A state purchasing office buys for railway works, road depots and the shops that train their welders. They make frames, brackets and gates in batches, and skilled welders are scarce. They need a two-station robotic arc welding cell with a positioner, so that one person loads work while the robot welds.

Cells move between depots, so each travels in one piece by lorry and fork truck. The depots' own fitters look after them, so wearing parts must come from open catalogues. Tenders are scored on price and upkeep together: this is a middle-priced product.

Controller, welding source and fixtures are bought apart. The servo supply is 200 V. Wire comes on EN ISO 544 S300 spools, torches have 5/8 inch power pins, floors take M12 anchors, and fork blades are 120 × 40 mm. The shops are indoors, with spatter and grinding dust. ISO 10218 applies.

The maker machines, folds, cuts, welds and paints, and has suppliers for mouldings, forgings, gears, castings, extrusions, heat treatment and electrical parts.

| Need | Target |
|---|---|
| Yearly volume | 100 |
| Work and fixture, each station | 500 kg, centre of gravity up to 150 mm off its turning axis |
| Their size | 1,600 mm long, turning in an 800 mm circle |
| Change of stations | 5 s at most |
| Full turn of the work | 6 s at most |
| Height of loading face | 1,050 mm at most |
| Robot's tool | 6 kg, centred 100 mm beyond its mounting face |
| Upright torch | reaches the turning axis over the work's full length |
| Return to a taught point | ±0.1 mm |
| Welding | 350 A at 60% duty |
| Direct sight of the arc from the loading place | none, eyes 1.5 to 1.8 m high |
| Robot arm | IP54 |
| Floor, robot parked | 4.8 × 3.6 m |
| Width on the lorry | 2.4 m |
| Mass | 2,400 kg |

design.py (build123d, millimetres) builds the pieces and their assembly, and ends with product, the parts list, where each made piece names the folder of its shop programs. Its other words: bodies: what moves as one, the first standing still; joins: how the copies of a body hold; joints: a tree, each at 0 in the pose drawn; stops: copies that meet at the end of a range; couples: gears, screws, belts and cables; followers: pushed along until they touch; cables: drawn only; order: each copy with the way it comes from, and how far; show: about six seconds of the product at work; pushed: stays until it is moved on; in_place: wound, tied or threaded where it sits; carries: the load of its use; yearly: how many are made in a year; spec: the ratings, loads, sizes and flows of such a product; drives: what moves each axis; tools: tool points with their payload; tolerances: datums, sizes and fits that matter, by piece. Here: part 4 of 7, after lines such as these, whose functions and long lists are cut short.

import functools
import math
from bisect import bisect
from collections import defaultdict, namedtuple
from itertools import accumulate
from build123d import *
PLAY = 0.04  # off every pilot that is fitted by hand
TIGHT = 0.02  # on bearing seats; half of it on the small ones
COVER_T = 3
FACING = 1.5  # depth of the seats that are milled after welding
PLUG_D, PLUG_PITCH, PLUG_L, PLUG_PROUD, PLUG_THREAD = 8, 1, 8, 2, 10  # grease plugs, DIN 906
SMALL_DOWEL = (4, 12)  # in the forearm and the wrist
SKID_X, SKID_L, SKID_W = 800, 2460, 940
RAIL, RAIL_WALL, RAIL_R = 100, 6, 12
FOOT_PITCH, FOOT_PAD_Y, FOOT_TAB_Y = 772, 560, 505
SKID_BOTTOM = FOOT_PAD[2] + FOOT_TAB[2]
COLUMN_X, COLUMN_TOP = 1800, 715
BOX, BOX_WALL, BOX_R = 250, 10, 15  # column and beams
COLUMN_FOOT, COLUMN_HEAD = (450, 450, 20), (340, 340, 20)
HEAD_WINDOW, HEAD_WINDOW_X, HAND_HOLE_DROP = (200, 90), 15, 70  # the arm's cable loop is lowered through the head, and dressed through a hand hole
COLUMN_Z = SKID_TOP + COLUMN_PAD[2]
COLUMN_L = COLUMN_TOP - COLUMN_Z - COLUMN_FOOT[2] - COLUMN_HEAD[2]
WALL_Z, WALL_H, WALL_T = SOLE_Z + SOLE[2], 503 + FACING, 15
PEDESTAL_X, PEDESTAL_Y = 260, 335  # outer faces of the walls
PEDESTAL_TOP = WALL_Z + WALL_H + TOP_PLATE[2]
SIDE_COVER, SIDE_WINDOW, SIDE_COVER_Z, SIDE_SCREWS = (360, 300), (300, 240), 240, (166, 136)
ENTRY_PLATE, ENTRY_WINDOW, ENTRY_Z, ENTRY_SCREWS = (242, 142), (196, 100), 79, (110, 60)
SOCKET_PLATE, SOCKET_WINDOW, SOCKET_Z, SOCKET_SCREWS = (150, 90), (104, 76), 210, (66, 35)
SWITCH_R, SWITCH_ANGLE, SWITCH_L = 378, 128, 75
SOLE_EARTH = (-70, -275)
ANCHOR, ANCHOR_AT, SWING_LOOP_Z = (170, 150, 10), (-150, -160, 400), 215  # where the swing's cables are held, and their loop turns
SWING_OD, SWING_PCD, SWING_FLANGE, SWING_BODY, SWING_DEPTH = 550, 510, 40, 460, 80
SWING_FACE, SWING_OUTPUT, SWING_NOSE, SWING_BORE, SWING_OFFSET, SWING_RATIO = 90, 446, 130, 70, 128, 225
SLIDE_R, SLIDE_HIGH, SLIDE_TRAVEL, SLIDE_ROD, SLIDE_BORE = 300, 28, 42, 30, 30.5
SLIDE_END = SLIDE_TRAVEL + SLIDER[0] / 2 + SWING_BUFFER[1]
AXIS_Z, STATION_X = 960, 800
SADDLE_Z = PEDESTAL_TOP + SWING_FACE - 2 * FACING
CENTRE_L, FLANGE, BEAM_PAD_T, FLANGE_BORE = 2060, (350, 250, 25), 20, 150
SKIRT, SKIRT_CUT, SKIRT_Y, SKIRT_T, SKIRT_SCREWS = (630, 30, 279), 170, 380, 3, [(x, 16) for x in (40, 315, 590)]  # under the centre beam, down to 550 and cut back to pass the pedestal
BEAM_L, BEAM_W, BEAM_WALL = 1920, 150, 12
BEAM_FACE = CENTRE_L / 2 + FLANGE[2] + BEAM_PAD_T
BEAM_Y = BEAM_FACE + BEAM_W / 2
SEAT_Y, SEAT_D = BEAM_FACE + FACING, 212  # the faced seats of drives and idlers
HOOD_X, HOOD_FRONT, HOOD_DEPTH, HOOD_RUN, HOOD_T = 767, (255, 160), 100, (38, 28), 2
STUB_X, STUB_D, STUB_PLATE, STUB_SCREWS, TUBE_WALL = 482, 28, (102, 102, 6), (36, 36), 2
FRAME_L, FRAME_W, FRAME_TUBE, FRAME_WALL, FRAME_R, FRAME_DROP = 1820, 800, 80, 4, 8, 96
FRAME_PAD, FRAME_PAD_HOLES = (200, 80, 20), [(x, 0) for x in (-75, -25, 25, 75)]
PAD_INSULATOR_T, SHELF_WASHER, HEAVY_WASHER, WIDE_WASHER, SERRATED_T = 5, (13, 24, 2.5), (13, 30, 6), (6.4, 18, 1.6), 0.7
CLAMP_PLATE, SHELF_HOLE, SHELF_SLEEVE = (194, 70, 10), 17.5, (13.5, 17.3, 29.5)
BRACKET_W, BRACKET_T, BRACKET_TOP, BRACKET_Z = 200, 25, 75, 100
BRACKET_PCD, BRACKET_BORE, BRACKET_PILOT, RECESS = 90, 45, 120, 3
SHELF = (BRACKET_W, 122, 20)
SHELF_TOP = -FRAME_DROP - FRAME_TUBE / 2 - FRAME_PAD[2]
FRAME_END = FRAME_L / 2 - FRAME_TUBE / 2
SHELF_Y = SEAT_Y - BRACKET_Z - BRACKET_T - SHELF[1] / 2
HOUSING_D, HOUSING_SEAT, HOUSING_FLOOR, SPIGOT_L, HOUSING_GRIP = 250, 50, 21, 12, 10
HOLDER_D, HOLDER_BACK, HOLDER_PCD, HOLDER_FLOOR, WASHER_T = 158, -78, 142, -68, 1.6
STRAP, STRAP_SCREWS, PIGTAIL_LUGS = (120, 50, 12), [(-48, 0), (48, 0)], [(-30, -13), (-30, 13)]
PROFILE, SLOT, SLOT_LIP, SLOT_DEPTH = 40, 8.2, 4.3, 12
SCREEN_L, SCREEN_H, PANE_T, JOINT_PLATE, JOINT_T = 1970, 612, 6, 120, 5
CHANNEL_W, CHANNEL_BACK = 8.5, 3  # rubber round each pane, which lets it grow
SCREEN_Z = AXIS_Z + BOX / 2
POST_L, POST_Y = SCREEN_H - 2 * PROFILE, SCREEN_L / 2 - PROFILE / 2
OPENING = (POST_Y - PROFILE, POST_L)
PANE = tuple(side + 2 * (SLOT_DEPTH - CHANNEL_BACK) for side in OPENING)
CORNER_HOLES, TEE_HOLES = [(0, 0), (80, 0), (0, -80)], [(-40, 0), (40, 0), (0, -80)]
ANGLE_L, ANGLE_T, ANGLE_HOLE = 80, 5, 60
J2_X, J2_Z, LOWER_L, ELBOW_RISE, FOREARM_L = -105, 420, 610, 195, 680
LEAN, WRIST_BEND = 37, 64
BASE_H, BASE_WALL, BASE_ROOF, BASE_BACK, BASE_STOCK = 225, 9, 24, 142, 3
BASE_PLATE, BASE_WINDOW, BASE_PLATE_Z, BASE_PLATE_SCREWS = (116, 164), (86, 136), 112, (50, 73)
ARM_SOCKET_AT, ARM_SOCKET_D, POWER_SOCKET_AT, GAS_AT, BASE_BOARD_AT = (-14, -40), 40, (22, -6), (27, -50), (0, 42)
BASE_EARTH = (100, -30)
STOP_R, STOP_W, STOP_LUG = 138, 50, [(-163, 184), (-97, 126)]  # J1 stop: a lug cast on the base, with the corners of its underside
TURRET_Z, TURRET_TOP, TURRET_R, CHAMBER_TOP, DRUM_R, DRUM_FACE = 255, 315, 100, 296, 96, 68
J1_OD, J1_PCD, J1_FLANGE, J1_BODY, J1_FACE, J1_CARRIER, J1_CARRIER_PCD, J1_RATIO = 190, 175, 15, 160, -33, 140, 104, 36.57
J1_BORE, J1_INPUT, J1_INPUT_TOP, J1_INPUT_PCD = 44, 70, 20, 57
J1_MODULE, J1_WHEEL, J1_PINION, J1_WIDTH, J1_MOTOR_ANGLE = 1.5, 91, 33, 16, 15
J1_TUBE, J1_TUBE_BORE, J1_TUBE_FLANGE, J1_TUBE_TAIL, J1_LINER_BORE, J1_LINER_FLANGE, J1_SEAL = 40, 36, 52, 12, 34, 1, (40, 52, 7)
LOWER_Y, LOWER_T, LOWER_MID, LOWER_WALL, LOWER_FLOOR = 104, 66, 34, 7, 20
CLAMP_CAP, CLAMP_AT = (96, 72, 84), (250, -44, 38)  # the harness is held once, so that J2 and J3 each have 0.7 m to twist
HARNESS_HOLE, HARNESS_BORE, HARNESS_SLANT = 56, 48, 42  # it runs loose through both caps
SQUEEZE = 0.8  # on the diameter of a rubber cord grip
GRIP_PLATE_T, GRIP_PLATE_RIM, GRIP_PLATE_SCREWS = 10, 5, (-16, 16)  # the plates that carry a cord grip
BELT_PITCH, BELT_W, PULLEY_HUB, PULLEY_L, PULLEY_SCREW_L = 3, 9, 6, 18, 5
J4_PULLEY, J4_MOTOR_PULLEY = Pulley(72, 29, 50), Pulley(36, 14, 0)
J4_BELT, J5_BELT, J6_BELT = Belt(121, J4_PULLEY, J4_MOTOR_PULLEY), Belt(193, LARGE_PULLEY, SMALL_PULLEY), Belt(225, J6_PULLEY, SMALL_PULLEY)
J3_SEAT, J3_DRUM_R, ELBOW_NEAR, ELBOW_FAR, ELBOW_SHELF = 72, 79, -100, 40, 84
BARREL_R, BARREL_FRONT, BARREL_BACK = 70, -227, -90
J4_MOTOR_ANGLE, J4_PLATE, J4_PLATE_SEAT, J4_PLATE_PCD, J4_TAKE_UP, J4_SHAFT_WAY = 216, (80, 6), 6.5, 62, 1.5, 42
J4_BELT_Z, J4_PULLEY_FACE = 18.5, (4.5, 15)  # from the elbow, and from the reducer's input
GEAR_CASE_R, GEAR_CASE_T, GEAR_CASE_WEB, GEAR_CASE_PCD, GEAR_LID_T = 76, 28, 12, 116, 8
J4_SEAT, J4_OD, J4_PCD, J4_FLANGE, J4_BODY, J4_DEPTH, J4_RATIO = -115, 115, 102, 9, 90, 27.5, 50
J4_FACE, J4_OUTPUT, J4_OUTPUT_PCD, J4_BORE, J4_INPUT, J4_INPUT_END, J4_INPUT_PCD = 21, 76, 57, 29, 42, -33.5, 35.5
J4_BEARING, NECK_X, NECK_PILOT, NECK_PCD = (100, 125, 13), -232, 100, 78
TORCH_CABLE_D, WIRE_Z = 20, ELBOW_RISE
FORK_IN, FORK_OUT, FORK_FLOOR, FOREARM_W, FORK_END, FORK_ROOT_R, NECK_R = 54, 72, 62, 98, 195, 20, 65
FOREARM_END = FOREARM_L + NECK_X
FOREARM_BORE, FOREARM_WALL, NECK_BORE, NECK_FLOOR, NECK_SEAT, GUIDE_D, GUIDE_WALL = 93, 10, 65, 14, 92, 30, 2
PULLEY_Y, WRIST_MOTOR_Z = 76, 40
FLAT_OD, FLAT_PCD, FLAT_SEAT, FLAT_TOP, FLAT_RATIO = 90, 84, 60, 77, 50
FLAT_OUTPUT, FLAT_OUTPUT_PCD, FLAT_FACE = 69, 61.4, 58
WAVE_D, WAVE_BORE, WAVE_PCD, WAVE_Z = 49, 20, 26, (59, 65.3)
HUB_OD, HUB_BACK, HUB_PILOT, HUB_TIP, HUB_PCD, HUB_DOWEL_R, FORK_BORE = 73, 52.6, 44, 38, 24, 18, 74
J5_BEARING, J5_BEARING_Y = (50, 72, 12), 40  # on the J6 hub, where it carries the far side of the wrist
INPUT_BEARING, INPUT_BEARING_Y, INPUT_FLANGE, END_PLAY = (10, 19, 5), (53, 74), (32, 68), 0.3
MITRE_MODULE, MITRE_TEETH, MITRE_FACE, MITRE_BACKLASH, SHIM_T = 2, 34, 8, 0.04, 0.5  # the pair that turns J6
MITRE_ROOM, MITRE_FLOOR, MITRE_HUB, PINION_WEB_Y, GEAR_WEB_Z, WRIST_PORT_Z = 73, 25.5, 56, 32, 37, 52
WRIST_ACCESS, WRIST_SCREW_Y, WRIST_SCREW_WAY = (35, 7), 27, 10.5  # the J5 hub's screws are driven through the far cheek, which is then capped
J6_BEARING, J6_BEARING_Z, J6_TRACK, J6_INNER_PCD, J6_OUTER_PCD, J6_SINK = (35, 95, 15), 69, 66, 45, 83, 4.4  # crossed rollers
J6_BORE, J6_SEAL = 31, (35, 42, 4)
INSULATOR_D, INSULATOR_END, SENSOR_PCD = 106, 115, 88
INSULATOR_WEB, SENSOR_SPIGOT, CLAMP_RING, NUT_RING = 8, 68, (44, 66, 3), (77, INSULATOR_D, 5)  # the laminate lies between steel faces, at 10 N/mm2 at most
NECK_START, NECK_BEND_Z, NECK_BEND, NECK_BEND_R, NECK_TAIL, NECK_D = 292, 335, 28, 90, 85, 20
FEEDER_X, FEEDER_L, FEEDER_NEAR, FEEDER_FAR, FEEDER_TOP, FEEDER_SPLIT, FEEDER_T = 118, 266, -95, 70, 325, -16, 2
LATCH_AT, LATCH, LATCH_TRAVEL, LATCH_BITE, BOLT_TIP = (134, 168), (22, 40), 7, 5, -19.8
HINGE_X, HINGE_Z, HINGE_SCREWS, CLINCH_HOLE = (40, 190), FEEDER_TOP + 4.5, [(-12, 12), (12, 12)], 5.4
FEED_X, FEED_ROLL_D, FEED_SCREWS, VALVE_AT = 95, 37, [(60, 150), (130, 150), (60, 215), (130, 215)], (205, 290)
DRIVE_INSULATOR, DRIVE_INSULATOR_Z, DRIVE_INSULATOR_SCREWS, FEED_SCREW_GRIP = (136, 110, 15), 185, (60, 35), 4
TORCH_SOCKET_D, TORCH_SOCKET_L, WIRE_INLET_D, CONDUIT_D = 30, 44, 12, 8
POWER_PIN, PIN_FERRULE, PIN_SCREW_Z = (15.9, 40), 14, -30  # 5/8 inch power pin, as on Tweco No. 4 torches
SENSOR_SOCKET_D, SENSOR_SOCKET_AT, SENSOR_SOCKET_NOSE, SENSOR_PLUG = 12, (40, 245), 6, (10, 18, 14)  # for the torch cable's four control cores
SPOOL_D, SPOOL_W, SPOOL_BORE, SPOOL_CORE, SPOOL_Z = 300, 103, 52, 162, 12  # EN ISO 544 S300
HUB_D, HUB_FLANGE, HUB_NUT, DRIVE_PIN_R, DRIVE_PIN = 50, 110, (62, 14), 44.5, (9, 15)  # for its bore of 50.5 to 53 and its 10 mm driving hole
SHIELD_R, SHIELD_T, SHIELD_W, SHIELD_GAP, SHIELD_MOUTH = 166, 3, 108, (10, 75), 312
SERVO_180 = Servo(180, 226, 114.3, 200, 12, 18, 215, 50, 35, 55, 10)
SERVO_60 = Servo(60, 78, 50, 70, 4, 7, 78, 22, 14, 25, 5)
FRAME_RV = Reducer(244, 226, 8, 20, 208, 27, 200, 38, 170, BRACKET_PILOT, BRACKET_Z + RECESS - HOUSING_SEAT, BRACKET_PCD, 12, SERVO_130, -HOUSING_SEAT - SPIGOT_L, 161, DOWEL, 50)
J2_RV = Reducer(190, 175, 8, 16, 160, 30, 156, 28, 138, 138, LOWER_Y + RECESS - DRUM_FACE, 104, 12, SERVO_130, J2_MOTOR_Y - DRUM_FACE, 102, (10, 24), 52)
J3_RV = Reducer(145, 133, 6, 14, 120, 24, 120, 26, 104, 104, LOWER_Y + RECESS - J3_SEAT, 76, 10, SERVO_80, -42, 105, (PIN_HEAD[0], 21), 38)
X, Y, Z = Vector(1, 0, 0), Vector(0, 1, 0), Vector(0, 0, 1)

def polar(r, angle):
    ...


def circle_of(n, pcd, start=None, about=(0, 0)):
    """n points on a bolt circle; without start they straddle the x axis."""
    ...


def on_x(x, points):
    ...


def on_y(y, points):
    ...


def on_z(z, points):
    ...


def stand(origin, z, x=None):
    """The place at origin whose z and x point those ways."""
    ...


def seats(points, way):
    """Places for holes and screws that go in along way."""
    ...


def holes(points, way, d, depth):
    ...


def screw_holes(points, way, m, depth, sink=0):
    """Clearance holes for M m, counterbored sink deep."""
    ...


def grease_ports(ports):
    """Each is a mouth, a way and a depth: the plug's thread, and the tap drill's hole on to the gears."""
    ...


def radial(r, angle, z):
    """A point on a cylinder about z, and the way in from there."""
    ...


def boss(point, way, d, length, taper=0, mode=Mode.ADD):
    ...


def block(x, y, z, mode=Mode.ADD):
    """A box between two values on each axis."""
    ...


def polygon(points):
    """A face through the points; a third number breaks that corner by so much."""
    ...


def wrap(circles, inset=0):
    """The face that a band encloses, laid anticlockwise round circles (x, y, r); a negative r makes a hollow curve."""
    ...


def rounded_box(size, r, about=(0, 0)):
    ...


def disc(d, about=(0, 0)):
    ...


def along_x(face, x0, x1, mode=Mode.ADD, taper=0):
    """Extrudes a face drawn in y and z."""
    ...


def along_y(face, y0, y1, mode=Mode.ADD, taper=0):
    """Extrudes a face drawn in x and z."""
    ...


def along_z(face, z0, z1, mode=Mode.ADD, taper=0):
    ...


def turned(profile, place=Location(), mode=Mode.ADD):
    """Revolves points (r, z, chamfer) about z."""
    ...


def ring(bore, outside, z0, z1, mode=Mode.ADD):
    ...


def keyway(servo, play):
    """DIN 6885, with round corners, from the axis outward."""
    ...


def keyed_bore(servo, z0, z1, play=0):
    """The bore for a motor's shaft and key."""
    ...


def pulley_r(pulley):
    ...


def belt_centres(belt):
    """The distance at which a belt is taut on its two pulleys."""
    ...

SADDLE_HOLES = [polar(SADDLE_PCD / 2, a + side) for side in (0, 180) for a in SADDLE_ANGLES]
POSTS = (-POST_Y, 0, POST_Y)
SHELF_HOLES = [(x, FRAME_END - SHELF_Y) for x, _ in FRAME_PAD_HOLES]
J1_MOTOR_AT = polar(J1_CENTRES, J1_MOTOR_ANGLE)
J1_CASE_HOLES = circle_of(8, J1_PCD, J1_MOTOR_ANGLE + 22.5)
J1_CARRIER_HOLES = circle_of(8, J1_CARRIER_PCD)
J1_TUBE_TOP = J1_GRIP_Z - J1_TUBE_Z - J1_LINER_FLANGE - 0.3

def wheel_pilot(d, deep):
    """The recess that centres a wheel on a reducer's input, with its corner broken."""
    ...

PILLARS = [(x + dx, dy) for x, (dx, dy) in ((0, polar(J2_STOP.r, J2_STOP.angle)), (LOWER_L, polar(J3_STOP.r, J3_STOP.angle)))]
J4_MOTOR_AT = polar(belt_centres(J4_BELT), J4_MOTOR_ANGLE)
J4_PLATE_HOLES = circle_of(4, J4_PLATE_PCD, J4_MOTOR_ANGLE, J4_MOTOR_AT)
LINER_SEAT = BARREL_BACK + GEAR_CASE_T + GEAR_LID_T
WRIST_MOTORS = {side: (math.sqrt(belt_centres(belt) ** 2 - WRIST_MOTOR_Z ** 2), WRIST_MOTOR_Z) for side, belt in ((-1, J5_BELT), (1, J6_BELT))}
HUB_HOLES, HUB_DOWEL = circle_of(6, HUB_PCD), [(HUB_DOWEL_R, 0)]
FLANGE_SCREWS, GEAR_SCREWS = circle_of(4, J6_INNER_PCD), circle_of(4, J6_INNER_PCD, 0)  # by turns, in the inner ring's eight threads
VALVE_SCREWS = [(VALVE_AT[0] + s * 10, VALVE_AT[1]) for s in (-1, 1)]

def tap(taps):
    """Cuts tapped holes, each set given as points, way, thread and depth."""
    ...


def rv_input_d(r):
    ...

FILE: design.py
@functools.cache
def make_rv_input(r):
    with BuildPart() as p:
        turned([(0, r.motor_z + 5), (rv_input_d(r) / 2, r.motor_z + 5, 1), (rv_input_d(r) / 2, 15), (0, 15)])
        keyed_bore(r.motor, r.motor_z, r.motor_z + r.motor.reach)
    return p.part


# Swing gearhead: its input stands beside the bore and drives a centre gear.

SWING_PINION, SWING_FLOOR = 56, 12 - SWING_DEPTH
SWING_CENTRE = 2 * SWING_OFFSET - SWING_PINION - 1
SWING_CASE_TAPS = [(on_z(-SWING_DEPTH, circle_of(4, SERVO_180.pcd, about=(0, SWING_OFFSET))), Z, SERVO_180.screw, 24)]
SWING_OUTPUT_TAPS = [(on_z(SWING_FACE, SADDLE_HOLES), -Z, 12, 28)]
SWING_PORTS = [(*radial(SWING_OD / 2, a, SWING_FLANGE / 2), PLUG_THREAD) for a in (0, 180)]

def make_swing_case():
    with BuildPart() as p:
        turned([(SWING_BORE / 2, -SWING_DEPTH), (SWING_BODY / 2, -SWING_DEPTH, 2), (SWING_BODY / 2, 0), (SWING_OD / 2, 0, 1), (SWING_OD / 2, SWING_FLANGE, 2),
                (SWING_CENTRE / 2 + 0.1, SWING_FLANGE), (SWING_CENTRE / 2 + 0.1, SWING_FLOOR + 20), (SWING_BORE / 2, SWING_FLOOR + 20)])
        holes([(0, SWING_OFFSET, -SWING_DEPTH)], Z, SWING_PINION + 0.1, SWING_DEPTH - 9.9)
        holes([(0, SWING_OFFSET, -SWING_DEPTH)], Z, SERVO_180.pilot + PLAY, 5)
        screw_holes(on_z(0, circle_of(12, SWING_PCD)), Z, 16, SWING_FLANGE)
        tap(SWING_CASE_TAPS)
        grease_ports(SWING_PORTS)
    return p.part


def make_swing_output():
    with BuildPart() as p:
        low, over = SWING_FLOOR + 20.1, SWING_FLANGE + 0.1
        turned([(SWING_BORE / 2, low), (SWING_CENTRE / 2, low), (SWING_CENTRE / 2, over), (SWING_OUTPUT / 2, over), (SWING_OUTPUT / 2, SWING_FACE, 1),
                (SWING_NOSE / 2, SWING_FACE), (SWING_NOSE / 2, SWING_FACE + 15, 1), (SWING_BORE / 2, SWING_FACE + 15, 3)])
        tap(SWING_OUTPUT_TAPS)
    return p.part


def make_swing_input():
    with BuildPart() as p:  # z from the motor's face
        boss((0, 0, 6), Z, SWING_PINION, SWING_DEPTH - 16)
        keyed_bore(SERVO_180, 0, SERVO_180.reach)
    return p.part


# J1 reducer

J1_CARRIER_TAPS = [(on_z(J1_FACE, J1_CARRIER_HOLES), Z, 10, 22)]
J1_INPUT_TAPS = [(on_z(J1_INPUT_TOP, circle_of(6, J1_INPUT_PCD)), -Z, 5, 12)]


def make_j1_case():
    with BuildPart() as p:
        turned([(J1_CARRIER / 2 + 0.05, -J1_FLANGE), (J1_OD / 2, -J1_FLANGE, 1), (J1_OD / 2, 0, 0.5), (J1_BODY / 2, 0), (J1_BODY / 2, 14, 1), (J1_INPUT / 2 + 0.05, 14), (J1_INPUT / 2 + 0.05, 10.1), (J1_CARRIER / 2 + 0.05, 10.1)])
        screw_holes(on_z(0, J1_CASE_HOLES), -Z, 8, J1_FLANGE)
    return p.part


def make_j1_carrier():
    with BuildPart() as p:
        turned([(J1_BORE / 2, J1_FACE), (J1_CARRIER / 2, J1_FACE, 0.5), (J1_CARRIER / 2, 10), (J1_INPUT / 2 + 0.05, 10), (J1_INPUT / 2 + 0.05, -20.1), (J1_BORE / 2, -20.1)])
        tap(J1_CARRIER_TAPS)
    return p.part


def make_j1_input():
    with BuildPart() as p:
        turned([(J1_BORE / 2, -20), (J1_INPUT / 2, -20), (J1_INPUT / 2, J1_INPUT_TOP, 0.8), (J1_BORE / 2, J1_INPUT_TOP)])
        tap(J1_INPUT_TAPS)
    return p.part


# J4 reducer

J4_OUTPUT_TAPS = [(on_z(J4_FACE, circle_of(12, J4_OUTPUT_PCD)), -Z, 4, 9)]
J4_INPUT_TAPS = [(on_z(J4_INPUT_END, circle_of(6, J4_INPUT_PCD)), Z, 3, 7)]


def make_j4_case():
    with BuildPart() as p:
        inner, body = J4_INPUT / 2 + 0.05, J4_BODY / 2
        turned([(inner, -J4_DEPTH), (body, -J4_DEPTH, 0.5), (body, 0), (J4_OD / 2, 0), (J4_OD / 2, J4_FLANGE, 0.5), (body, J4_FLANGE), (body, J4_FACE - 4), (J4_OUTPUT / 2 + 0.05, J4_FACE - 4), (J4_OUTPUT / 2 + 0.05, -10.1), (inner, -10.1)])
        screw_holes(on_z(0, circle_of(12, J4_PCD)), Z, 4, J4_FLANGE)
    return p.part


def make_j4_output():
    with BuildPart() as p:
        turned([(J4_INPUT / 2 + 0.05, -10), (J4_OUTPUT / 2, -10), (J4_OUTPUT / 2, J4_FACE, 0.3), (J4_BORE / 2, J4_FACE), (J4_BORE / 2, 8.1), (J4_INPUT / 2 + 0.05, 8.1)])
        tap(J4_OUTPUT_TAPS)
    return p.part


def make_j4_input():
    with BuildPart() as p:
        turned([(J4_BORE / 2, J4_INPUT_END), (J4_INPUT / 2, J4_INPUT_END, 0.8), (J4_INPUT / 2, 8), (J4_BORE / 2, 8)])
        tap(J4_INPUT_TAPS)
    return p.part


# Flat reducers of J5 and J6: the flexspline's brim is part of the case, and the circular spline is the output.

FLAT_OUTPUT_TAPS = [(on_z(FLAT_FACE, circle_of(12, FLAT_OUTPUT_PCD)), Z, 3, 5)]
WAVE_TAPS = [(on_z(WAVE_Z[1], circle_of(4, WAVE_PCD)), -Z, 3, WAVE_Z[1] - WAVE_Z[0])]
FLEXSPLINE, FLAT_BRIM = (WAVE_D / 2 + 0.05, WAVE_D / 2 + 1.2), FLAT_TOP - 3


@functools.cache
def make_flat_case():
    with BuildPart() as p:
        (inner, outer), bore = FLEXSPLINE, FLAT_OUTPUT / 2 + 0.05
        turned([(inner, WAVE_Z[0]), (outer, WAVE_Z[0]), (outer, FLAT_BRIM), (bore, FLAT_BRIM), (bore, FLAT_SEAT), (FLAT_OD / 2, FLAT_SEAT, 0.3), (FLAT_OD / 2, FLAT_TOP, 0.3), (inner, FLAT_TOP)])
        screw_holes(on_z(FLAT_SEAT, circle_of(12, FLAT_PCD)), Z, 3, FLAT_TOP - FLAT_SEAT)
    return p.part


@functools.cache
def make_flat_output():
    with BuildPart() as p:
        bore, top = FLEXSPLINE[1] + 0.05, FLAT_BRIM - 0.1
        turned([(bore, FLAT_FACE), (FLAT_OUTPUT / 2, FLAT_FACE, 0.3), (FLAT_OUTPUT / 2, top), (bore, top)])
        tap(FLAT_OUTPUT_TAPS)
    return p.part


@functools.cache
def make_wave_generator():
    with BuildPart() as p:
        ring(WAVE_BORE, WAVE_D, *WAVE_Z)
        tap(WAVE_TAPS)
    return p.part


# Mitre gears of J6, about the apex of their cones

MITRE_R = MITRE_MODULE * MITRE_TEETH / 2
MITRE_CONE = MITRE_R * math.sqrt(2)


def on_cone(height, distance=MITRE_CONE):
    """The r and z of a point that lies so high over the pitch cone at the heel, moved along its ray to that distance from the apex."""
    return tuple((MITRE_R + s * height / math.sqrt(2)) * distance / MITRE_CONE for s in (1, -1))


def mitre_gap(distance):
    """The gap between two teeth on +x, square to the pitch cone; its flanks are the involutes of the back cone."""
    involute = lambda r: math.tan(a := math.acos(min(MITRE_CONE * math.cos(math.radians(20)) / r, 1))) - a
    flank = []
    for height in (MITRE_MODULE * k for k in (-1.25, -0.8, -0.4, 0, 0.4, 0.8, 1.1)):
        half = (math.pi * MITRE_MODULE + MITRE_BACKLASH) / (4 * MITRE_CONE) + involute(MITRE_CONE + height) - involute(MITRE_CONE)
        r, z = on_cone(height)
        ray = Vector(*polar(r, math.degrees(half * math.sqrt(2))), z)
        flank.append(ray * (distance * math.sqrt(2) / (ray.X + ray.Z)))
    return Face(Wire.make_polygon(flank + [Vector(p.X, -p.Y, p.Z) for p in flank[::-1]]))


def mitre_gear(web, back):
    """The toothed rim, hollow up to web; back runs on from the rim's heel to the web."""
    toe, under = MITRE_CONE - MITRE_FACE, -1.5 * MITRE_MODULE
    turned([(on_cone(under, toe)[0], web), on_cone(under, toe), on_cone(MITRE_MODULE, toe), on_cone(MITRE_MODULE), on_cone(2 * under), *back])
    gap = Solid.make_loft([mitre_gap(distance).outer_wire() for distance in (toe - 1, MITRE_CONE + 1)], ruled=True)
    with PolarLocations(0, MITRE_TEETH):
        add(gap, mode=Mode.SUBTRACT)


def make_mitre_pinion():
    with BuildPart() as p:
        seat, top, pilot = HUB_TIP - SHIM_T, J5_BEARING_Y - END_PLAY, (HUB_PILOT + TIGHT) / 2
        mitre_gear(PINION_WEB_Y, [(MITRE_HUB / 2, top), (pilot, top, 0.3), (pilot, seat), (0, seat), (0, PINION_WEB_Y)])
        screw_holes(on_z(seat, HUB_HOLES), -Z, 5, seat - PINION_WEB_Y)
        holes(on_z(seat, HUB_DOWEL), -Z, SMALL_DOWEL[0] + TIGHT, seat - PINION_WEB_Y)
    return p.part


def make_mitre_wheel():
    with BuildPart() as p:
        bore = J6_BEARING[0] / 2
        mitre_gear(GEAR_WEB_Z, [(MITRE_HUB / 2, J5_BEARING_Y), (MITRE_HUB / 2, J6_BEARING_Z, 0.5), (bore, J6_BEARING_Z, 0.5), (bore, GEAR_WEB_Z)])
        screw_holes(on_z(GEAR_WEB_Z, GEAR_SCREWS), Z, 4, J6_BEARING_Z - GEAR_WEB_Z)
    return p.part


J6_BEARING_TAPS = [(on_z(0, FLANGE_SCREWS + GEAR_SCREWS), Z, 4, J6_BEARING[2])]


def make_crossed_ring(outer):
    """One ring of the J6 bearing; the rollers are drawn as a ridge on the inner one."""
    (bore, outside, width), ridge = J6_BEARING, 4
    seat, track = (outside / 2, J6_TRACK / 2 + 0.25) if outer else (bore / 2, J6_TRACK / 2)
    with BuildPart() as p:
        turned([(seat, 0, 0.6), (track, 0), (track, width / 2 - ridge), (track + ridge, width / 2), (track, width / 2 + ridge), (track, width), (seat, width, 0.6)])
        if outer:
            screw_holes(on_z(width, circle_of(8, J6_OUTER_PCD)), -Z, 4, width, J6_SINK)
        else:
            tap(J6_BEARING_TAPS)
    return p.part


# Toothed belts and pulleys, HTD 3M

BELT_Z = (PULLEY_HUB + PULLEY_L) / 2


def pulley_tip(pulley):
    return pulley_r(pulley) - 0.38


def pulley_face(pulley):
    tip = pulley_tip(pulley)
    groove = [(tip, -1.1), (tip - 1, -0.9), (tip - 1.28, -0.4), (tip - 1.28, 0.4), (tip - 1, 0.9), (tip, 1.1)]
    return polygon([polar(r, math.degrees(u / tip) + 360 * k / pulley.teeth) for k in range(pulley.teeth) for r, u in groove])


def pulley_screw_z(pulley):
    """The set screw lies in the hub or, where there is none, under the teeth."""
    return PULLEY_HUB / 2 if pulley.hub else BELT_Z


def pulley_taps(pulley):
    mouth = pulley.hub / 2 or pulley_tip(pulley)
    return [([(mouth, 0, pulley_screw_z(pulley))], -X, 3, mouth - pulley.bore / 2 + 0.5)]


@functools.cache
def make_pulley(pulley):
    with BuildPart() as p:
        along_z(pulley_face(pulley), PULLEY_HUB, PULLEY_L)
        for z in (PULLEY_HUB, PULLEY_L - 1):
            boss((0, 0, z), Z, 2 * pulley_tip(pulley) + 4, 1)
        if pulley.hub:
            boss((0, 0, 0), Z, pulley.hub, PULLEY_HUB)
        holes([(0, 0, 0)], Z, pulley.bore + 0.02, PULLEY_L)
        if pulley is J4_MOTOR_PULLEY:
            along_z(keyway(SERVO_60, PLAY), 0, PULLEY_L, Mode.SUBTRACT)
        tap(pulley_taps(pulley))
    return p.part


def make_j4_pulley():
    with BuildPart() as p:  # without flanges; z runs back from the reducer's input
        along_z(pulley_face(J4_PULLEY), *J4_PULLEY_FACE)
        boss((0, 0, -1.5), Z, J4_PULLEY.hub, J4_PULLEY_FACE[0] + 1.5)
        wheel_pilot(J4_INPUT, 1.5)
        holes([(0, 0, 0)], Z, J4_PULLEY.bore, J4_PULLEY_FACE[1])
        screw_holes(on_z(0, circle_of(6, J4_INPUT_PCD)), Z, 3, J4_PULLEY_FACE[1])
    return p.part


def belt_run(belt):
    """The slope of the straight runs and their length."""
    slope = math.asin((pulley_r(belt.large) - pulley_r(belt.small)) / belt_centres(belt))
    return slope, belt_centres(belt) * math.cos(slope)


def belt_phases(belt):
    """The angles at which a groove of the large and of the small pulley meets a tooth of the belt."""
    slope, run = belt_run(belt)
    return 90 - math.degrees(slope), 90 - math.degrees(slope + -run % BELT_PITCH / pulley_r(belt.small))


def make_belt(belt):
    large, small, centres, (slope, run) = pulley_r(belt.large), pulley_r(belt.small), belt_centres(belt), belt_run(belt)

    def point(s, h):
        """s along the pitch line, clockwise from the top of the large pulley, and h outside it."""
        s, turn = s % (belt.teeth * BELT_PITCH), math.pi / 2 - slope
        for x, r, straight, length in ((0, large, 1, run), (centres, small, 0, small * (math.pi - 2 * slope)), (centres, small, 1, run), (0, large, 0, math.inf)):
            step = min(s, length)
            turn -= 0 if straight else step / r
            if s <= length:
                return x + (r + h) * math.cos(turn) + straight * step * math.sin(turn), (r + h) * math.sin(turn) - straight * step * math.cos(turn)
            s -= length

    tooth = [(-1.05, -0.36), (-0.45, -1.5), (0.45, -1.5), (1.05, -0.36)]
    with BuildPart() as p:
        along_z(wrap([(0, 0, large + 0.8), (centres, 0, small + 0.8)]), -BELT_W / 2, BELT_W / 2)
        along_z(polygon([point(k * BELT_PITCH + u, h) for k in range(belt.teeth) for u, h in tooth]), -BELT_W / 2, BELT_W / 2, Mode.SUBTRACT)
    return p.part


# Fittings

def make_slot_nut():
    with BuildPart() as p:
        half = [(4.35, -6.4), (6.75, -4), (6.75, 0), (3.9, 0), (3.9, 1.2)]
        along_x(polygon(half + [(-y, z) for y, z in half[::-1]]), -8, 14)
        with Locations((11.65, 0, -5.95)):
            Sphere(1.75)
        holes([(0, 0, 2)], -Z, 6, 10)
    return p.part


ANGLE_HOLES = (PROFILE / 2, ANGLE_HOLE)


def make_angle_bracket():
    with BuildPart() as p:
        along_y(polygon([(0, 0), (ANGLE_L, 0), (ANGLE_L, ANGLE_T), (ANGLE_T, ANGLE_L), (0, ANGLE_L)]), -PROFILE / 2 + 1, PROFILE / 2 - 1)
        block((ANGLE_T, ANGLE_L), (-PROFILE / 2 + 4, PROFILE / 2 - 4), (ANGLE_T, ANGLE_L), Mode.SUBTRACT)
        screw_holes([(0, 0, z) for z in ANGLE_HOLES], X, 6, ANGLE_T)
        screw_holes([(ANGLE_HOLE, 0, 0)], Z, 6, ANGLE_T)
    return p.part


SOCKET_THREAD = 18


@functools.cache
def make_socket(d, nose, way=0):
    """A panel socket with a keyed mouth, and a way through for wire or gas; the panel's outer face is z = 0."""
    with BuildPart() as p:
        turned([(0, -SOCKET_THREAD), (d / 2, -SOCKET_THREAD, 0.5), (d / 2, 0), (0.5 * d + 3, 0), (0.5 * d + 3, 3, 0.5), (0.48 * d, 3), (0.48 * d, nose, 0.5), (0, nose)])
        holes([(0, 0, nose)], -Z, 0.7 * d, nose)
        block((-0.05 * d, 0.05 * d), (0.28 * d, 0.4 * d), (0, nose - 1))
        if way:
            holes([(0, 0, 0)], -Z, way, SOCKET_THREAD)
    return p.part


def make_lug(lug):
    """A crimped cable lug; its palm lies on z = 0 and its barrel points along x."""
    with BuildPart() as p:
        neck = 0.45 * lug.reach
        along_z(wrap([(0, 0, lug.palm / 2), (neck - 2, 0, lug.barrel / 2)]), 0, lug.thick)
        boss((neck, 0, lug.barrel / 2 + 0.1), X, lug.barrel, lug.reach - neck)
        holes([(lug.reach, 0, lug.barrel / 2 + 0.1)], -X, lug.bore, 0.45 * lug.reach)
        holes([(0, 0, 0)], Z, lug.screw + 0.5, lug.thick)
    return p.part


def make_glazing_channel():
    with BuildPart() as p:  # as it lies round a pane
        Box(*[side + 2 * SLOT_DEPTH for side in OPENING], CHANNEL_W)
        Box(*PANE, PANE_T, mode=Mode.SUBTRACT)
        Box(*OPENING, CHANNEL_W, mode=Mode.SUBTRACT)
    return p.part


def make_cord_grip(hole, length, cables, lips=1, squeeze=SQUEEZE):
    """A split rubber insert that its hole squeezes onto the cables (x, y, d); the wall's face is z = 0, with a lip on it, or one on each side."""
    with BuildPart() as p:
        r, lip = (hole + squeeze) / 2, hole / 2 + 4
        top = [(r, 0), (lip, 0), (lip, 2.5, 1), (0, 2.5)] if lips else [(r, 0, 1), (0, 0)]
        foot = [(0, -length - 2.5), (lip, -length - 2.5, 1), (lip, -length), (r, -length)] if lips > 1 else [(0, -length), (r, -length, 1)]
        turned(foot + top)
        for x, y, d in cables:
            holes([(x, y, 5)], -Z, d, length + 10)
    return p.part


def make_open_grommet():
    with BuildPart() as p:  # guards the edge of a cap, and grips nothing
        r, lip, bore = (HARNESS_HOLE + SQUEEZE) / 2, HARNESS_HOLE / 2 + 4, HARNESS_BORE / 2
        turned([(bore, -2.5, 2), (lip, -2.5, 1), (lip, 0), (r, 0), (r, COVER_T), (lip, COVER_T), (lip, COVER_T + 2.5, 1), (bore, COVER_T + 2.5, 2)])
    return p.part


def make_j1_liner():
    with BuildPart() as p:  # its flange lies between the tube's end and the cord grip
        ring(J1_LINER_BORE, J1_TUBE_BORE - 0.1, -J1_TUBE_TAIL - 6, J1_TUBE_TOP)
        ring(J1_LINER_BORE, J1_TUBE - 0.5, J1_TUBE_TOP, J1_TUBE_TOP + J1_LINER_FLANGE)
    return p.part


def make_shaft_seal(bore, outside, w):
    with BuildPart() as p:  # its lip faces the grease, at z = 0
        r, outer, t = bore / 2, outside / 2, min((outside - bore) / 12, 1)
        turned([(r, 2 * t), (r + 1.5 * t, 0.3), (r + 2.5 * t, 0.3), (r + 2.5 * t, w - 2 * t), (outer - 1.6 * t, w - 2 * t), (outer - 1.6 * t, 0), (outer, 0), (outer, w, 0.5), (r + 1.5 * t, w)])
    return p.part


def make_sealing_cap(d, w):
    with BuildPart() as p:  # its closed face is z = w
        turned([(d / 2 - 2, 0), (d / 2, 0, 0.5), (d / 2, w, 0.3), (0, w), (0, w - 2), (d / 2 - 2, w - 2)])
    return p.part


def make_proximity_switch():
    with BuildPart() as p:  # its sensing face is z = 0
        turned([(0, -SWITCH_L), (6, -SWITCH_L, 0.5), (6, 0, 0.5), (0, 0)])
    return p.part


def make_hinge_leaf(moving):
    """A hinge along x; the moving leaf lies toward -y and has the middle knuckle."""
    with BuildPart() as p:
        side, axis = -1 if moving else 1, (0, HINGE_Z - FEEDER_TOP)
        block((-20, 20), (side * 4.5, side * 19), (0, 2))
        for x in [(-8, 8)] if moving else [(-20, -8.1), (8.1, 20)]:
            along_x(disc(8, axis), *x)
            block(x, (side * 1.5, side * 5), (0, 2))
        along_x(disc(4.1 if moving else 4, axis), -19, 19, Mode.SUBTRACT if moving else Mode.ADD)
        if not moving:
            screw_holes(on_z(0, HINGE_SCREWS), Z, 4, 2)
    return p.part


def make_clinch_nut():
    with BuildPart() as p:
        turned([(2, -0.9), (CLINCH_HOLE / 2, -0.9), (CLINCH_HOLE / 2, 0), (3.95, 0), (3.95, 2), (2, 2)])
    return p.part


# Slam latch of the feeder's lid: z runs outward from the lid, y upward.

LATCH_WINDOW = (-8, 17)


def make_latch_body():
    with BuildPart() as p:
        along_z(rounded_box((LATCH[0] + 6, LATCH[1] + 6), 3), 0, 1.5)
        along_z(rounded_box(LATCH, 2), 0, -FEEDER_T)
        block((-10, 10), (BOLT_TIP + LATCH_TRAVEL, LATCH[1] / 2 - 1), (-14, -FEEDER_T))
        block((-8, 8), LATCH_WINDOW, (-12, 1.5), Mode.SUBTRACT)
        block((-6, 6), (BOLT_TIP, LATCH_WINDOW[0]), (-12, -6), Mode.SUBTRACT)
    return p.part


def make_latch_bolt():
    with BuildPart() as p:  # a 45 degree ramp lets it slam shut; the spring is inside
        block((-7.9, 7.9), (LATCH_WINDOW[0], LATCH_WINDOW[1] - LATCH_TRAVEL), (-11.9, 0))
        along_z(rounded_box((12, 11), 2, (0, 0)), 0, -9, Mode.SUBTRACT)
        along_x(polygon([(LATCH_WINDOW[0], -6.1), (BOLT_TIP, -6.1), (BOLT_TIP, -6.5), (BOLT_TIP + 5.4, -11.9), (LATCH_WINDOW[0], -11.9)]), -5.9, 5.9)
    return p.part


# Wire feed drive and gas valve, about J3

FEEDER_WALL = FEEDER_FAR - FEEDER_T
FEED_BACK, FEED_ROLL_Z = FEEDER_WALL - DRIVE_INSULATOR[2], WIRE_Z - FEED_ROLL_D / 2 - 0.6
FEED_TAPS, VALVE_TAPS = [(on_y(FEED_BACK, FEED_SCREWS), -Y, 5, 12)], [(on_y(FEEDER_WALL, VALVE_SCREWS), -Y, 5, 12)]
FEED_MOTOR_END = (FEED_X + 130, 27, 162)


def make_feed_drive():
    with BuildPart() as p:
        along_y(rounded_box((100, 100), 8, (FEED_X, DRIVE_INSULATOR_Z)), 10, FEED_BACK)  # worm gear and plate
        boss(FEED_MOTOR_END, -X, 50, 82)  # motor with encoder
        boss((FEED_X, 10, 2 * WIRE_Z - FEED_ROLL_Z), -Y, FEED_ROLL_D, 16)  # pressure roll
        for s in (-1, 1):  # wire guides
            block((FEED_X + s * 24, FEED_X + s * 46), (-9, 10), (WIRE_Z - 9, WIRE_Z + 9))
        holes([(FEED_X - 50, 0, WIRE_Z)], X, 5.2, 28)
        holes([(FEED_X + 50, 0, WIRE_Z)], -X, 5.2, 28)
        holes([(FEED_X, 10, FEED_ROLL_Z)], Y, 10.1, 40.1)
        tap(FEED_TAPS)
    return p.part


def make_feed_roll():
    with BuildPart() as p:  # z runs out of the plate
        r = FEED_ROLL_D / 2
        turned([(0, -40), (5, -40), (5, 0.1), (r, 0.1), (r, 9.4), (r - 0.6, 10), (r, 10.6), (r, 16, 0.5), (8, 16), (8, 24, 1), (0, 24)])
    return p.part


def make_gas_valve():
    with BuildPart() as p:
        block((VALVE_AT[0] - 18, VALVE_AT[0] + 18), (FEEDER_WALL - 26, FEEDER_WALL), (VALVE_AT[1] - 11, VALVE_AT[1] + 11))
        boss((VALVE_AT[0], FEEDER_WALL - 26, VALVE_AT[1]), -Y, 22, 30)  # coil
        boss((VALVE_AT[0] - 30, FEEDER_WALL - 19, VALVE_AT[1]), X, 7, 60)  # hose tails
        tap(VALVE_TAPS)
    return p.part


# Torch socket and the torch cable's pin: z runs outward from the seat of the socket's flange.

PIN_SEAT, TORCH_SOCKET_R = 3, TORCH_SOCKET_D / 2 - 1
PIN_SCREW_TAPS = [([(0, TORCH_SOCKET_R, PIN_SCREW_Z)], -Y, 6, TORCH_SOCKET_R - POWER_PIN[0] / 2 + 1)]


def make_torch_socket():
    with BuildPart() as p:
        r, bore, floor = TORCH_SOCKET_D / 2, POWER_PIN[0] / 2 + 0.05, PIN_SEAT - POWER_PIN[1] - 1
        turned([(2.6, -TORCH_SOCKET_L), (TORCH_SOCKET_R, -TORCH_SOCKET_L, 1), (TORCH_SOCKET_R, -SOCKET_THREAD), (r, -SOCKET_THREAD, 0.5), (r, 0), (r + 3, 0), (r + 3, PIN_SEAT, 0.5), (bore, PIN_SEAT, 1), (bore, floor), (2.6, floor)])
        tap(PIN_SCREW_TAPS)
    return p.part


def make_power_pin():
    with BuildPart() as p:  # no wider than its cable, so that both draw out forward through the arm
        r, tip, end = POWER_PIN[0] / 2, PIN_SEAT - POWER_PIN[1], PIN_SEAT + PIN_FERRULE
        turned([(2.6, tip), (r, tip, 1), (r, PIN_SEAT), (TORCH_CABLE_D / 2, PIN_SEAT), (TORCH_CABLE_D / 2, end, 0.5), (2.6, end)])
    return p.part


def make_sensor_plug():
    with BuildPart() as p:  # angled toward +x; z as its socket's
        (d, high, reach), nose = SENSOR_PLUG, 0.35 * SENSOR_SOCKET_D + 0.05
        turned([(0, 0.5), (nose, 0.5, 0.3), (nose, SENSOR_SOCKET_NOSE), (d / 2, SENSOR_SOCKET_NOSE), (d / 2, high, 1), (0, high)])
        block((-0.06 * SENSOR_SOCKET_D, 0.06 * SENSOR_SOCKET_D), (0.27 * SENSOR_SOCKET_D, d), (0, SENSOR_SOCKET_NOSE), Mode.SUBTRACT)  # keyway
        boss((0, 0, high - d / 2), X, d - 2, reach)
    return p.part


# Braked spool hub: the brake's spring and its adjusting screw lie inside, behind the hole in the hand nut.

HUB_SEAT, HUB_END, HUB_THREAD, SPINDLE_D = SHIELD_T + 2, SPOOL_Z + SPOOL_W, HUB_NUT[1] - 3, 20
SPINDLE_TAPS, DRIVE_PIN_AT = [([(0, 0, 0)], Z, 10, 28)], polar(DRIVE_PIN_R, 30)


def make_spindle():
    with BuildPart() as p:
        r, head = SPINDLE_D / 2, HUB_END - 15
        turned([(0, 0), (20, 0, 0.5), (20, SHIELD_T), (32, SHIELD_T, 0.5), (32, HUB_SEAT), (r, HUB_SEAT), (r, head), (16, head), (16, head + 6, 1), (0, head + 6)])
        tap(SPINDLE_TAPS)
    return p.part


def make_spool_hub():
    with BuildPart() as p:
        r, bore, head = HUB_D / 2, SPINDLE_D / 2 + 0.05, HUB_END - 15
        turned([(bore, HUB_SEAT), (HUB_FLANGE / 2, HUB_SEAT, 1), (HUB_FLANGE / 2, SPOOL_Z, 1), (r, SPOOL_Z), (r, HUB_END + HUB_THREAD - 1, 3), (18, HUB_END + HUB_THREAD - 1), (18, head), (bore, head)])
        turned([(0, 0), (DRIVE_PIN[0] / 2, 0), (DRIVE_PIN[0] / 2, DRIVE_PIN[1], 2), (0, DRIVE_PIN[1])], Pos(*DRIVE_PIN_AT, SPOOL_Z))
    return p.part


def make_spindle_cap():
    with BuildPart() as p:  # the hand nut
        turned([(HUB_D / 2, 0), (HUB_NUT[0] / 2, 0, 0.5), (HUB_NUT[0] / 2, HUB_NUT[1], 2), (6, HUB_NUT[1]), (6, HUB_THREAD), (HUB_D / 2, HUB_THREAD)])
        holes(on_z(0, circle_of(12, HUB_NUT[0] + 4)), Z, 7, HUB_NUT[1])
    return p.part


def make_spool():
    with BuildPart() as p:  # EN ISO 544 spool, full of wire
        turned([(SPOOL_BORE / 2, 0), (SPOOL_D / 2, 0), (SPOOL_D / 2, 6), (SPOOL_D / 2 - 10, 6), (SPOOL_D / 2 - 10, SPOOL_W - 6), (SPOOL_D / 2, SPOOL_W - 6), (SPOOL_D / 2, SPOOL_W, 1), (SPOOL_BORE / 2, SPOOL_W)])
        ring(SPOOL_BORE + 10, SPOOL_CORE, 0, SPOOL_W, Mode.SUBTRACT)
        for k in range(6):
            along_z(Rot(0, 0, 30 + 60 * k) * polygon([(SPOOL_BORE / 2 + 2, -2), (SPOOL_CORE / 2 + 2, -2), (SPOOL_CORE / 2 + 2, 2), (SPOOL_BORE / 2 + 2, 2)]), 0, SPOOL_W)
        boss((*DRIVE_PIN_AT, 0), Z, 16, DRIVE_PIN[1] + 8)
        holes(on_z(0, [DRIVE_PIN_AT]), Z, DRIVE_PIN[0] + 1, DRIVE_PIN[1] + 5)
        for k in range(24):  # grooves in the flange
            along_z(Rot(0, 0, 15 * k) * polygon([(SPOOL_CORE / 2 + 14, -1), (SPOOL_D / 2 - 12, -1), (SPOOL_D / 2 - 12, 1), (SPOOL_CORE / 2 + 14, 1)]), SPOOL_W - 1.5, SPOOL_W, Mode.SUBTRACT)
    return p.part


# Torch with its collision sensor, along J6 from the wrist centre

SENSOR_D, SENSOR_END, BOOT_END, SENSOR_GRIP, NOZZLE_L = 102, 190, 232, 12, 80
NECK_END = Pos(-NECK_BEND_R, 0, NECK_BEND_Z) * Rot(0, -NECK_BEND, 0) * Pos(NECK_BEND_R, 0, NECK_TAIL)


def make_collision_sensor():
    with BuildPart() as p:
        r, waist = SENSOR_D / 2, INSULATOR_END + 32
        spigot, tip = SENSOR_SPIGOT / 2, INSULATOR_END - RECESS + 0.5
        turned([(J6_BORE / 2, tip), (spigot, tip, 0.5), (spigot, INSULATOR_END), (r, INSULATOR_END, 1), (r, waist - 1), (r - 1, waist), (r, waist + 1), (r, SENSOR_END, 2), (0, SENSOR_END), (0, waist), (J6_BORE / 2, waist)])
        screw_holes(on_z(SENSOR_END, circle_of(4, SENSOR_PCD)), -Z, 5, SENSOR_END - INSULATOR_END, SENSOR_END - INSULATOR_END - SENSOR_GRIP)
        holes([(SENSOR_PCD / 2, 0, INSULATOR_END)], Z, SMALL_DOWEL[0] + TIGHT, SMALL_DOWEL[1] / 2 + 1)
        for at in circle_of(8, SENSOR_D, 22.5):
            holes([(*at, waist + 14)], -Vector(*at).normalized(), 7, 3)
    return p.part


def make_torch_boot():
    with BuildPart() as p:
        turned([(0, SENSOR_END), (39, SENSOR_END), (39, SENSOR_END + 16, 3), (33, SENSOR_END + 24), (33, BOOT_END, 3), (0, BOOT_END)])
    return p.part


def make_torch_neck():
    with BuildPart() as p:
        turned([(0, BOOT_END), (24, BOOT_END), (24, BOOT_END + 12), (14, NECK_START - 8), (14, NECK_START, 1), (NECK_D / 2, NECK_START), (NECK_D / 2, NECK_BEND_Z), (0, NECK_BEND_Z)])
        revolve(Pos(0, 0, NECK_BEND_Z) * disc(NECK_D), Axis((-NECK_BEND_R, 0, NECK_BEND_Z), -Y), NECK_BEND)
        turned([(0, -NECK_TAIL), (NECK_D / 2, -NECK_TAIL), (NECK_D / 2, 0), (12, 0), (12, NOZZLE_L - 30), (9, NOZZLE_L), (7.5, NOZZLE_L), (7.5, NOZZLE_L - 20),
                (3.5, NOZZLE_L - 20), (3, NOZZLE_L + 2), (0.6, NOZZLE_L + 2), (0.6, NOZZLE_L + 12), (0, NOZZLE_L + 12)], NECK_END)  # gas nozzle, contact tip and wire
    return p.part


# ---------------------------------------------------------------- where everything stands

def at(points, turn=0):
    return [Pos(*p) * Rot(0, 0, turn) for p in points]


def within(*levels):
    """Every place of the last list in every place of the one before it."""
    out = [Location()]
    for level in levels:
        out = [a * b for a in out for b in (level if isinstance(level, list) else [level])]
    return out


def plugs(ports):
    return [stand(Vector(mouth) - way * PLUG_PROUD, -way) for mouth, way, _ in ports]


def driven(z, points, way=-Z):
    """Places of screws whose heads bear at height z."""
    return seats(on_z(z, points), way)


BOTH = at([(0, 0, 0)]) + at([(0, 0, 0)], 180)
UPSIDE_DOWN = Rot(180, 0, 0)

SKID = Pos(SKID_X, 0, SKID_BOTTOM + RAIL / 2)
FEET = within(Pos(SKID_X, 0, 0), BOTH, at([((k - 1.5) * FOOT_PITCH, 0, 0) for k in range(4)]))
COLUMN = Pos(COLUMN_X, 0, COLUMN_Z)
COLUMN_COVER = COLUMN * stand((0, BOX / 2, COLUMN_FOOT[2] + COLUMN_L / 2 - HAND_HOLE_DROP), Y, Z)
FRONT_WALL, REAR_WALL = within(BOTH, stand((0, WALL_T - PEDESTAL_Y, WALL_Z), -Y, X))
SIDE_WALLS = within(BOTH, stand((PEDESTAL_X - WALL_T, 0, WALL_Z), X, Y))
SIDE_PLATES = within(SIDE_WALLS, Pos(0, SIDE_COVER_Z, WALL_T))
ENTRY, SOCKETS = within(FRONT_WALL, at([(0, ENTRY_Z, WALL_T), (0, SOCKET_Z, WALL_T)]))
SWING = Pos(0, 0, PEDESTAL_TOP - FACING)
SWING_MOTOR = SWING * Pos(0, SWING_OFFSET, -SWING_DEPTH)
SWITCH_TOP = SADDLE_Z - 38
DOG = Rot(0, 0, SWITCH_ANGLE) * Pos(0, 0, SADDLE_Z)
ANCHOR_PLACE = stand(ANCHOR_AT, Y, -X)
SLIDE = Pos(0, -SLIDE_R, PEDESTAL_TOP + SLIDE_HIGH)
SLIDE_LUGS = within(SLIDE, BOTH, stand((SLIDE_END, 0, 0), X, Y))

BEAM_SIDES = within(BOTH, stand((BOX / 2, 0, AXIS_Z), X, Y))
BEAM_SKIRTS = within(BOTH, stand((0, SKIRT_Y, AXIS_Z - BOX / 2), -Z, Y))
BEAM_JOINTS = within(BOTH, stand((0, BEAM_PAD_T - BEAM_FACE, AXIS_Z), Y, -X))
END_BEAMS = within(BOTH, Pos(0, -BEAM_Y, AXIS_Z))
BEAM_FRONTS = within(END_BEAMS, stand((0, -BEAM_W / 2, 0), -Y, X))
HOODS = within(BEAM_FRONTS, BOTH, Pos(HOOD_X, 0, 0))
STUBS = within(BEAM_FRONTS, BOTH, Pos(STUB_X, 0, 0))

FRAMES = ("outer frame", "inner frame")
STATIONS = at([(s * STATION_X, 0, AXIS_Z) for s in (-1, 1)])
DRIVES = within(STATIONS, stand((0, -SEAT_Y, 0), Y, -X))

IDLERS = within(STATIONS, stand((0, SEAT_Y, 0), -Y, X))
BRACKETS = within(STATIONS, BOTH, stand((0, BRACKET_Z - SEAT_Y, 0), Y, -X))
SHELVES = within(STATIONS, BOTH[::-1], Pos(0, SHELF_Y, SHELF_TOP - SHELF[2]))
STRAPS = [idler * Rot(0, 0, turn) * Pos(0, 0, HOLDER_BACK) * UPSIDE_DOWN for idler, turn in zip(IDLERS, (0, 180))]
LUGS = within(STRAPS, Pos(0, 0, STRAP[2]))
BRUSH_LUGS = within(LUGS, [Pos(x, y, 0) * Rot(0, 0, math.copysign(90, y)) for x, y in PIGTAIL_LUGS])
FRAME_SEATS = within(DRIVES, Pos(0, 0, HOUSING_SEAT))
FRAME_MOTORS = within(FRAME_SEATS, Pos(0, 0, FRAME_RV.motor_z))
FRAME_SIDES = within(STATIONS, BOTH, Pos((FRAME_W - FRAME_TUBE) / 2, 0, -FRAME_DROP) * Rot(0, 0, 90))
FRAME_ENDS = within(STATIONS, BOTH, Pos(0, -FRAME_END, -FRAME_DROP))
DRIVE_PADS, IDLER_PADS = (within(FRAME_ENDS[k::2], Pos(0, 0, SHELF_TOP + FRAME_DROP)) for k in range(2))
IDLER_SHELVES = within(SHELVES[1::2], driven(0, SHELF_HOLES, Z))
CLAMP_PLATES = within(DRIVE_PADS, Pos(0, 0, -SHELF[2] - PAD_INSULATOR_T) * UPSIDE_DOWN)
CLAMP_SCREWS = within(CLAMP_PLATES, driven(CLAMP_PLATE[2], FRAME_PAD_HOLES))

SCREEN_TOP = SCREEN_Z + SCREEN_H - PROFILE / 2
SCREEN_FACES = within(BOTH, stand((PROFILE / 2, 0, SCREEN_TOP), X, Y))
PANES = within(BOTH, stand((0, POST_Y / 2, SCREEN_Z + SCREEN_H / 2), X, Y))
ANGLES = within(BOTH, at([(PROFILE / 2, y, SCREEN_Z) for y in POSTS]))
PLATE_HOLES = [(s * (x - POST_Y), y) for s in (1, -1) for x, y in CORNER_HOLES] + TEE_HOLES
# each screw of the screen, on the profile's face, with x along its slot
SLOTS = (within(SCREEN_FACES, [Pos(x, y, 0) * Rot(0, 0, 90 if y else 0) for x, y in PLATE_HOLES])
         + within(ANGLES, [stand((0, 0, z), X, along) for z, along in zip(ANGLE_HOLES, (Y, Z))]))
RAIL_SLOTS, POST_SLOTS = ([slot for slot in SLOTS if (abs(Plane(slot).x_dir.Z) > 0.5) == upright] for upright in (False, True))

ARM = Pos(COLUMN_X, 0, COLUMN_TOP)
BASE_BACK_PLATE = ARM * stand((BASE_BACK, 0, BASE_PLATE_Z), X, Y)
BOARDS = [SIDE_PLATES[0] * Pos(0, 0, COVER_T) * UPSIDE_DOWN, BASE_BACK_PLATE * Pos(*BASE_BOARD_AT, COVER_T) * UPSIDE_DOWN]
EARTHS = [stand((*SOLE_EARTH, WALL_Z), Z, X), ARM * stand((*BASE_EARTH, BASE_H - BASE_ROOF), -Z, Y)]
STOP = ARM * Pos(-STOP_R, 0, BASE_H)
J1 = ARM * Pos(0, 0, TURRET_Z)
J1_GEAR = J1 * Rot(0, 0, J1_MOTOR_ANGLE)
J1_MOTOR = ARM * stand((*J1_MOTOR_AT, TURRET_TOP), -Z, X)
J1_ROTOR = J1_MOTOR * Rot(0, 0, 180 - J1_MOTOR_ANGLE + 180 / J1_PINION)
J2 = ARM * stand((J2_X, DRUM_FACE, J2_Z), Y, -X)
J2_MOTOR = J2 * Pos(0, 0, J2_RV.motor_z)
LOWER = ARM * stand((J2_X, LOWER_Y, J2_Z), Y, Z) * Rot(0, 0, LEAN)
LOWER_ENDS_AT = within(LOWER, at([(0, 0, 0), (LOWER_L, 0, 0)]))
ARM_STOPS = within(LOWER, at(on_z(0, PILLARS)))
CLAMP = LOWER * Pos(*CLAMP_AT[:2], LOWER_T)
HARNESS_ANCHOR = LOWER * stand(CLAMP_AT, X, Z) * Pos(0, 0, -GRIP_PLATE_T / 2)
ELBOW = ARM * Pos(J2_X + LOWER_L * math.sin(math.radians(LEAN)), 0, J2_Z + LOWER_L * math.cos(math.radians(LEAN)))
J3 = ELBOW * stand((0, J3_SEAT, 0), Y, X)
J3_MOTOR = J3 * Pos(0, 0, J3_RV.motor_z)
J2_OUTPUT, J3_OUTPUT = J2 * Rot(0, 0, LEAN + 90), J3 * Rot(0, 0, LEAN - 90)
ELBOW_COVER = ELBOW * stand((0, ELBOW_NEAR, 0), -Y, X)
J4 = ELBOW * stand((J4_SEAT, 0, ELBOW_RISE), -X, Y)
J4_CASE = ELBOW * stand((BARREL_BACK, 0, ELBOW_RISE), X, Y)
J4_BELT_AT = J4_CASE * Pos(0, 0, J4_BELT_Z - BELT_Z) * Rot(0, 0, J4_MOTOR_ANGLE)
J4_INPUT_TURN = J4_MOTOR_ANGLE + belt_phases(J4_BELT)[0]
J4_INPUT_AT = ELBOW * stand((J4_SEAT - J4_INPUT_END, 0, ELBOW_RISE), X, Y) * Rot(0, 0, J4_INPUT_TURN)
J4_MOTOR = J4_CASE * Pos(*J4_MOTOR_AT, J4_PLATE_SEAT - J4_PLATE[1]) * Rot(0, 0, J4_MOTOR_ANGLE - 180)
J4_SMALL_PULLEY = J4_BELT_AT * Pos(belt_centres(J4_BELT), 0, 0) * Rot(0, 0, belt_phases(J4_BELT)[1])
J4_ROTOR = J4_SMALL_PULLEY * Pos(0, 0, J4_PLATE_SEAT - J4_PLATE[1] - J4_BELT_Z + BELT_Z)
J4_DRAW_SCREWS = within(J4_CASE, driven(GEAR_CASE_WEB, J4_PLATE_HOLES))
LINER = ELBOW * stand((LINER_SEAT, 0, ELBOW_RISE), -X, Y)
FOREARM = ELBOW * Pos(-FOREARM_L, 0, ELBOW_RISE)
WRIST = FOREARM * Rot(0, -90 - WRIST_BEND, 0)
NEAR, FAR = (FOREARM * stand((0, 0, 0), s * Y, X) for s in (-1, 1))
WRIST_NEAR, WRIST_FAR = (WRIST * stand((0, 0, 0), s * Y, X) for s in (-1, 1))
NECK_SCREWS = within(FOREARM, seats(on_x(FOREARM_END - NECK_FLOOR, circle_of(8, NECK_PCD)), X))
J6_HUB = WRIST_FAR * Rot(0, 0, 180 / MITRE_TEETH)
FORKS, HUBS = [NEAR, FAR], [WRIST_NEAR, J6_HUB]
HUB_BODIES, INPUT_BODIES = ("wrist", "J6 hub"), ("J5 input", "J6 input")
INPUT_BEARINGS = [fork * Pos(0, 0, y) for y in INPUT_BEARING_Y for fork in FORKS]
J5_HUB_SCREWS = within(WRIST_NEAR, driven(WRIST_SCREW_Y, HUB_HOLES, Z))
BELTS = [FOREARM * stand((0, s * PULLEY_Y, 0), s * Y, (x, 0, z)) for s, (x, z) in WRIST_MOTORS.items()]
WRIST_SERVOS = [FOREARM * stand((x, s * FORK_FLOOR, z), s * Y, X) for s, (x, z) in WRIST_MOTORS.items()]
LARGE_PULLEYS = [belt * Rot(0, 0, belt_phases(size)[0]) for belt, size in zip(BELTS, (J5_BELT, J6_BELT))]
SMALL_PULLEYS = [belt * Pos(belt_centres(size), 0, 0) * Rot(0, 0, belt_phases(size)[1]) for belt, size in zip(BELTS, (J5_BELT, J6_BELT))]
WRIST_INPUTS = within(LARGE_PULLEYS, Pos(0, 0, -PULLEY_Y))
WRIST_ROTORS = within(SMALL_PULLEYS, Pos(0, 0, FORK_FLOOR - PULLEY_Y))
FEEDER_FRONT, FEEDER_BACK = (ELBOW * stand((FEEDER_X + x, 0, 0), X, Y) for x in (-FEEDER_L / 2, FEEDER_L / 2 - FEEDER_T))
TORCH_PANEL, WIRE_INLET = (ELBOW * stand((FEEDER_X + s * FEEDER_L / 2, 0, WIRE_Z), s * X, Z) for s in (-1, 1))
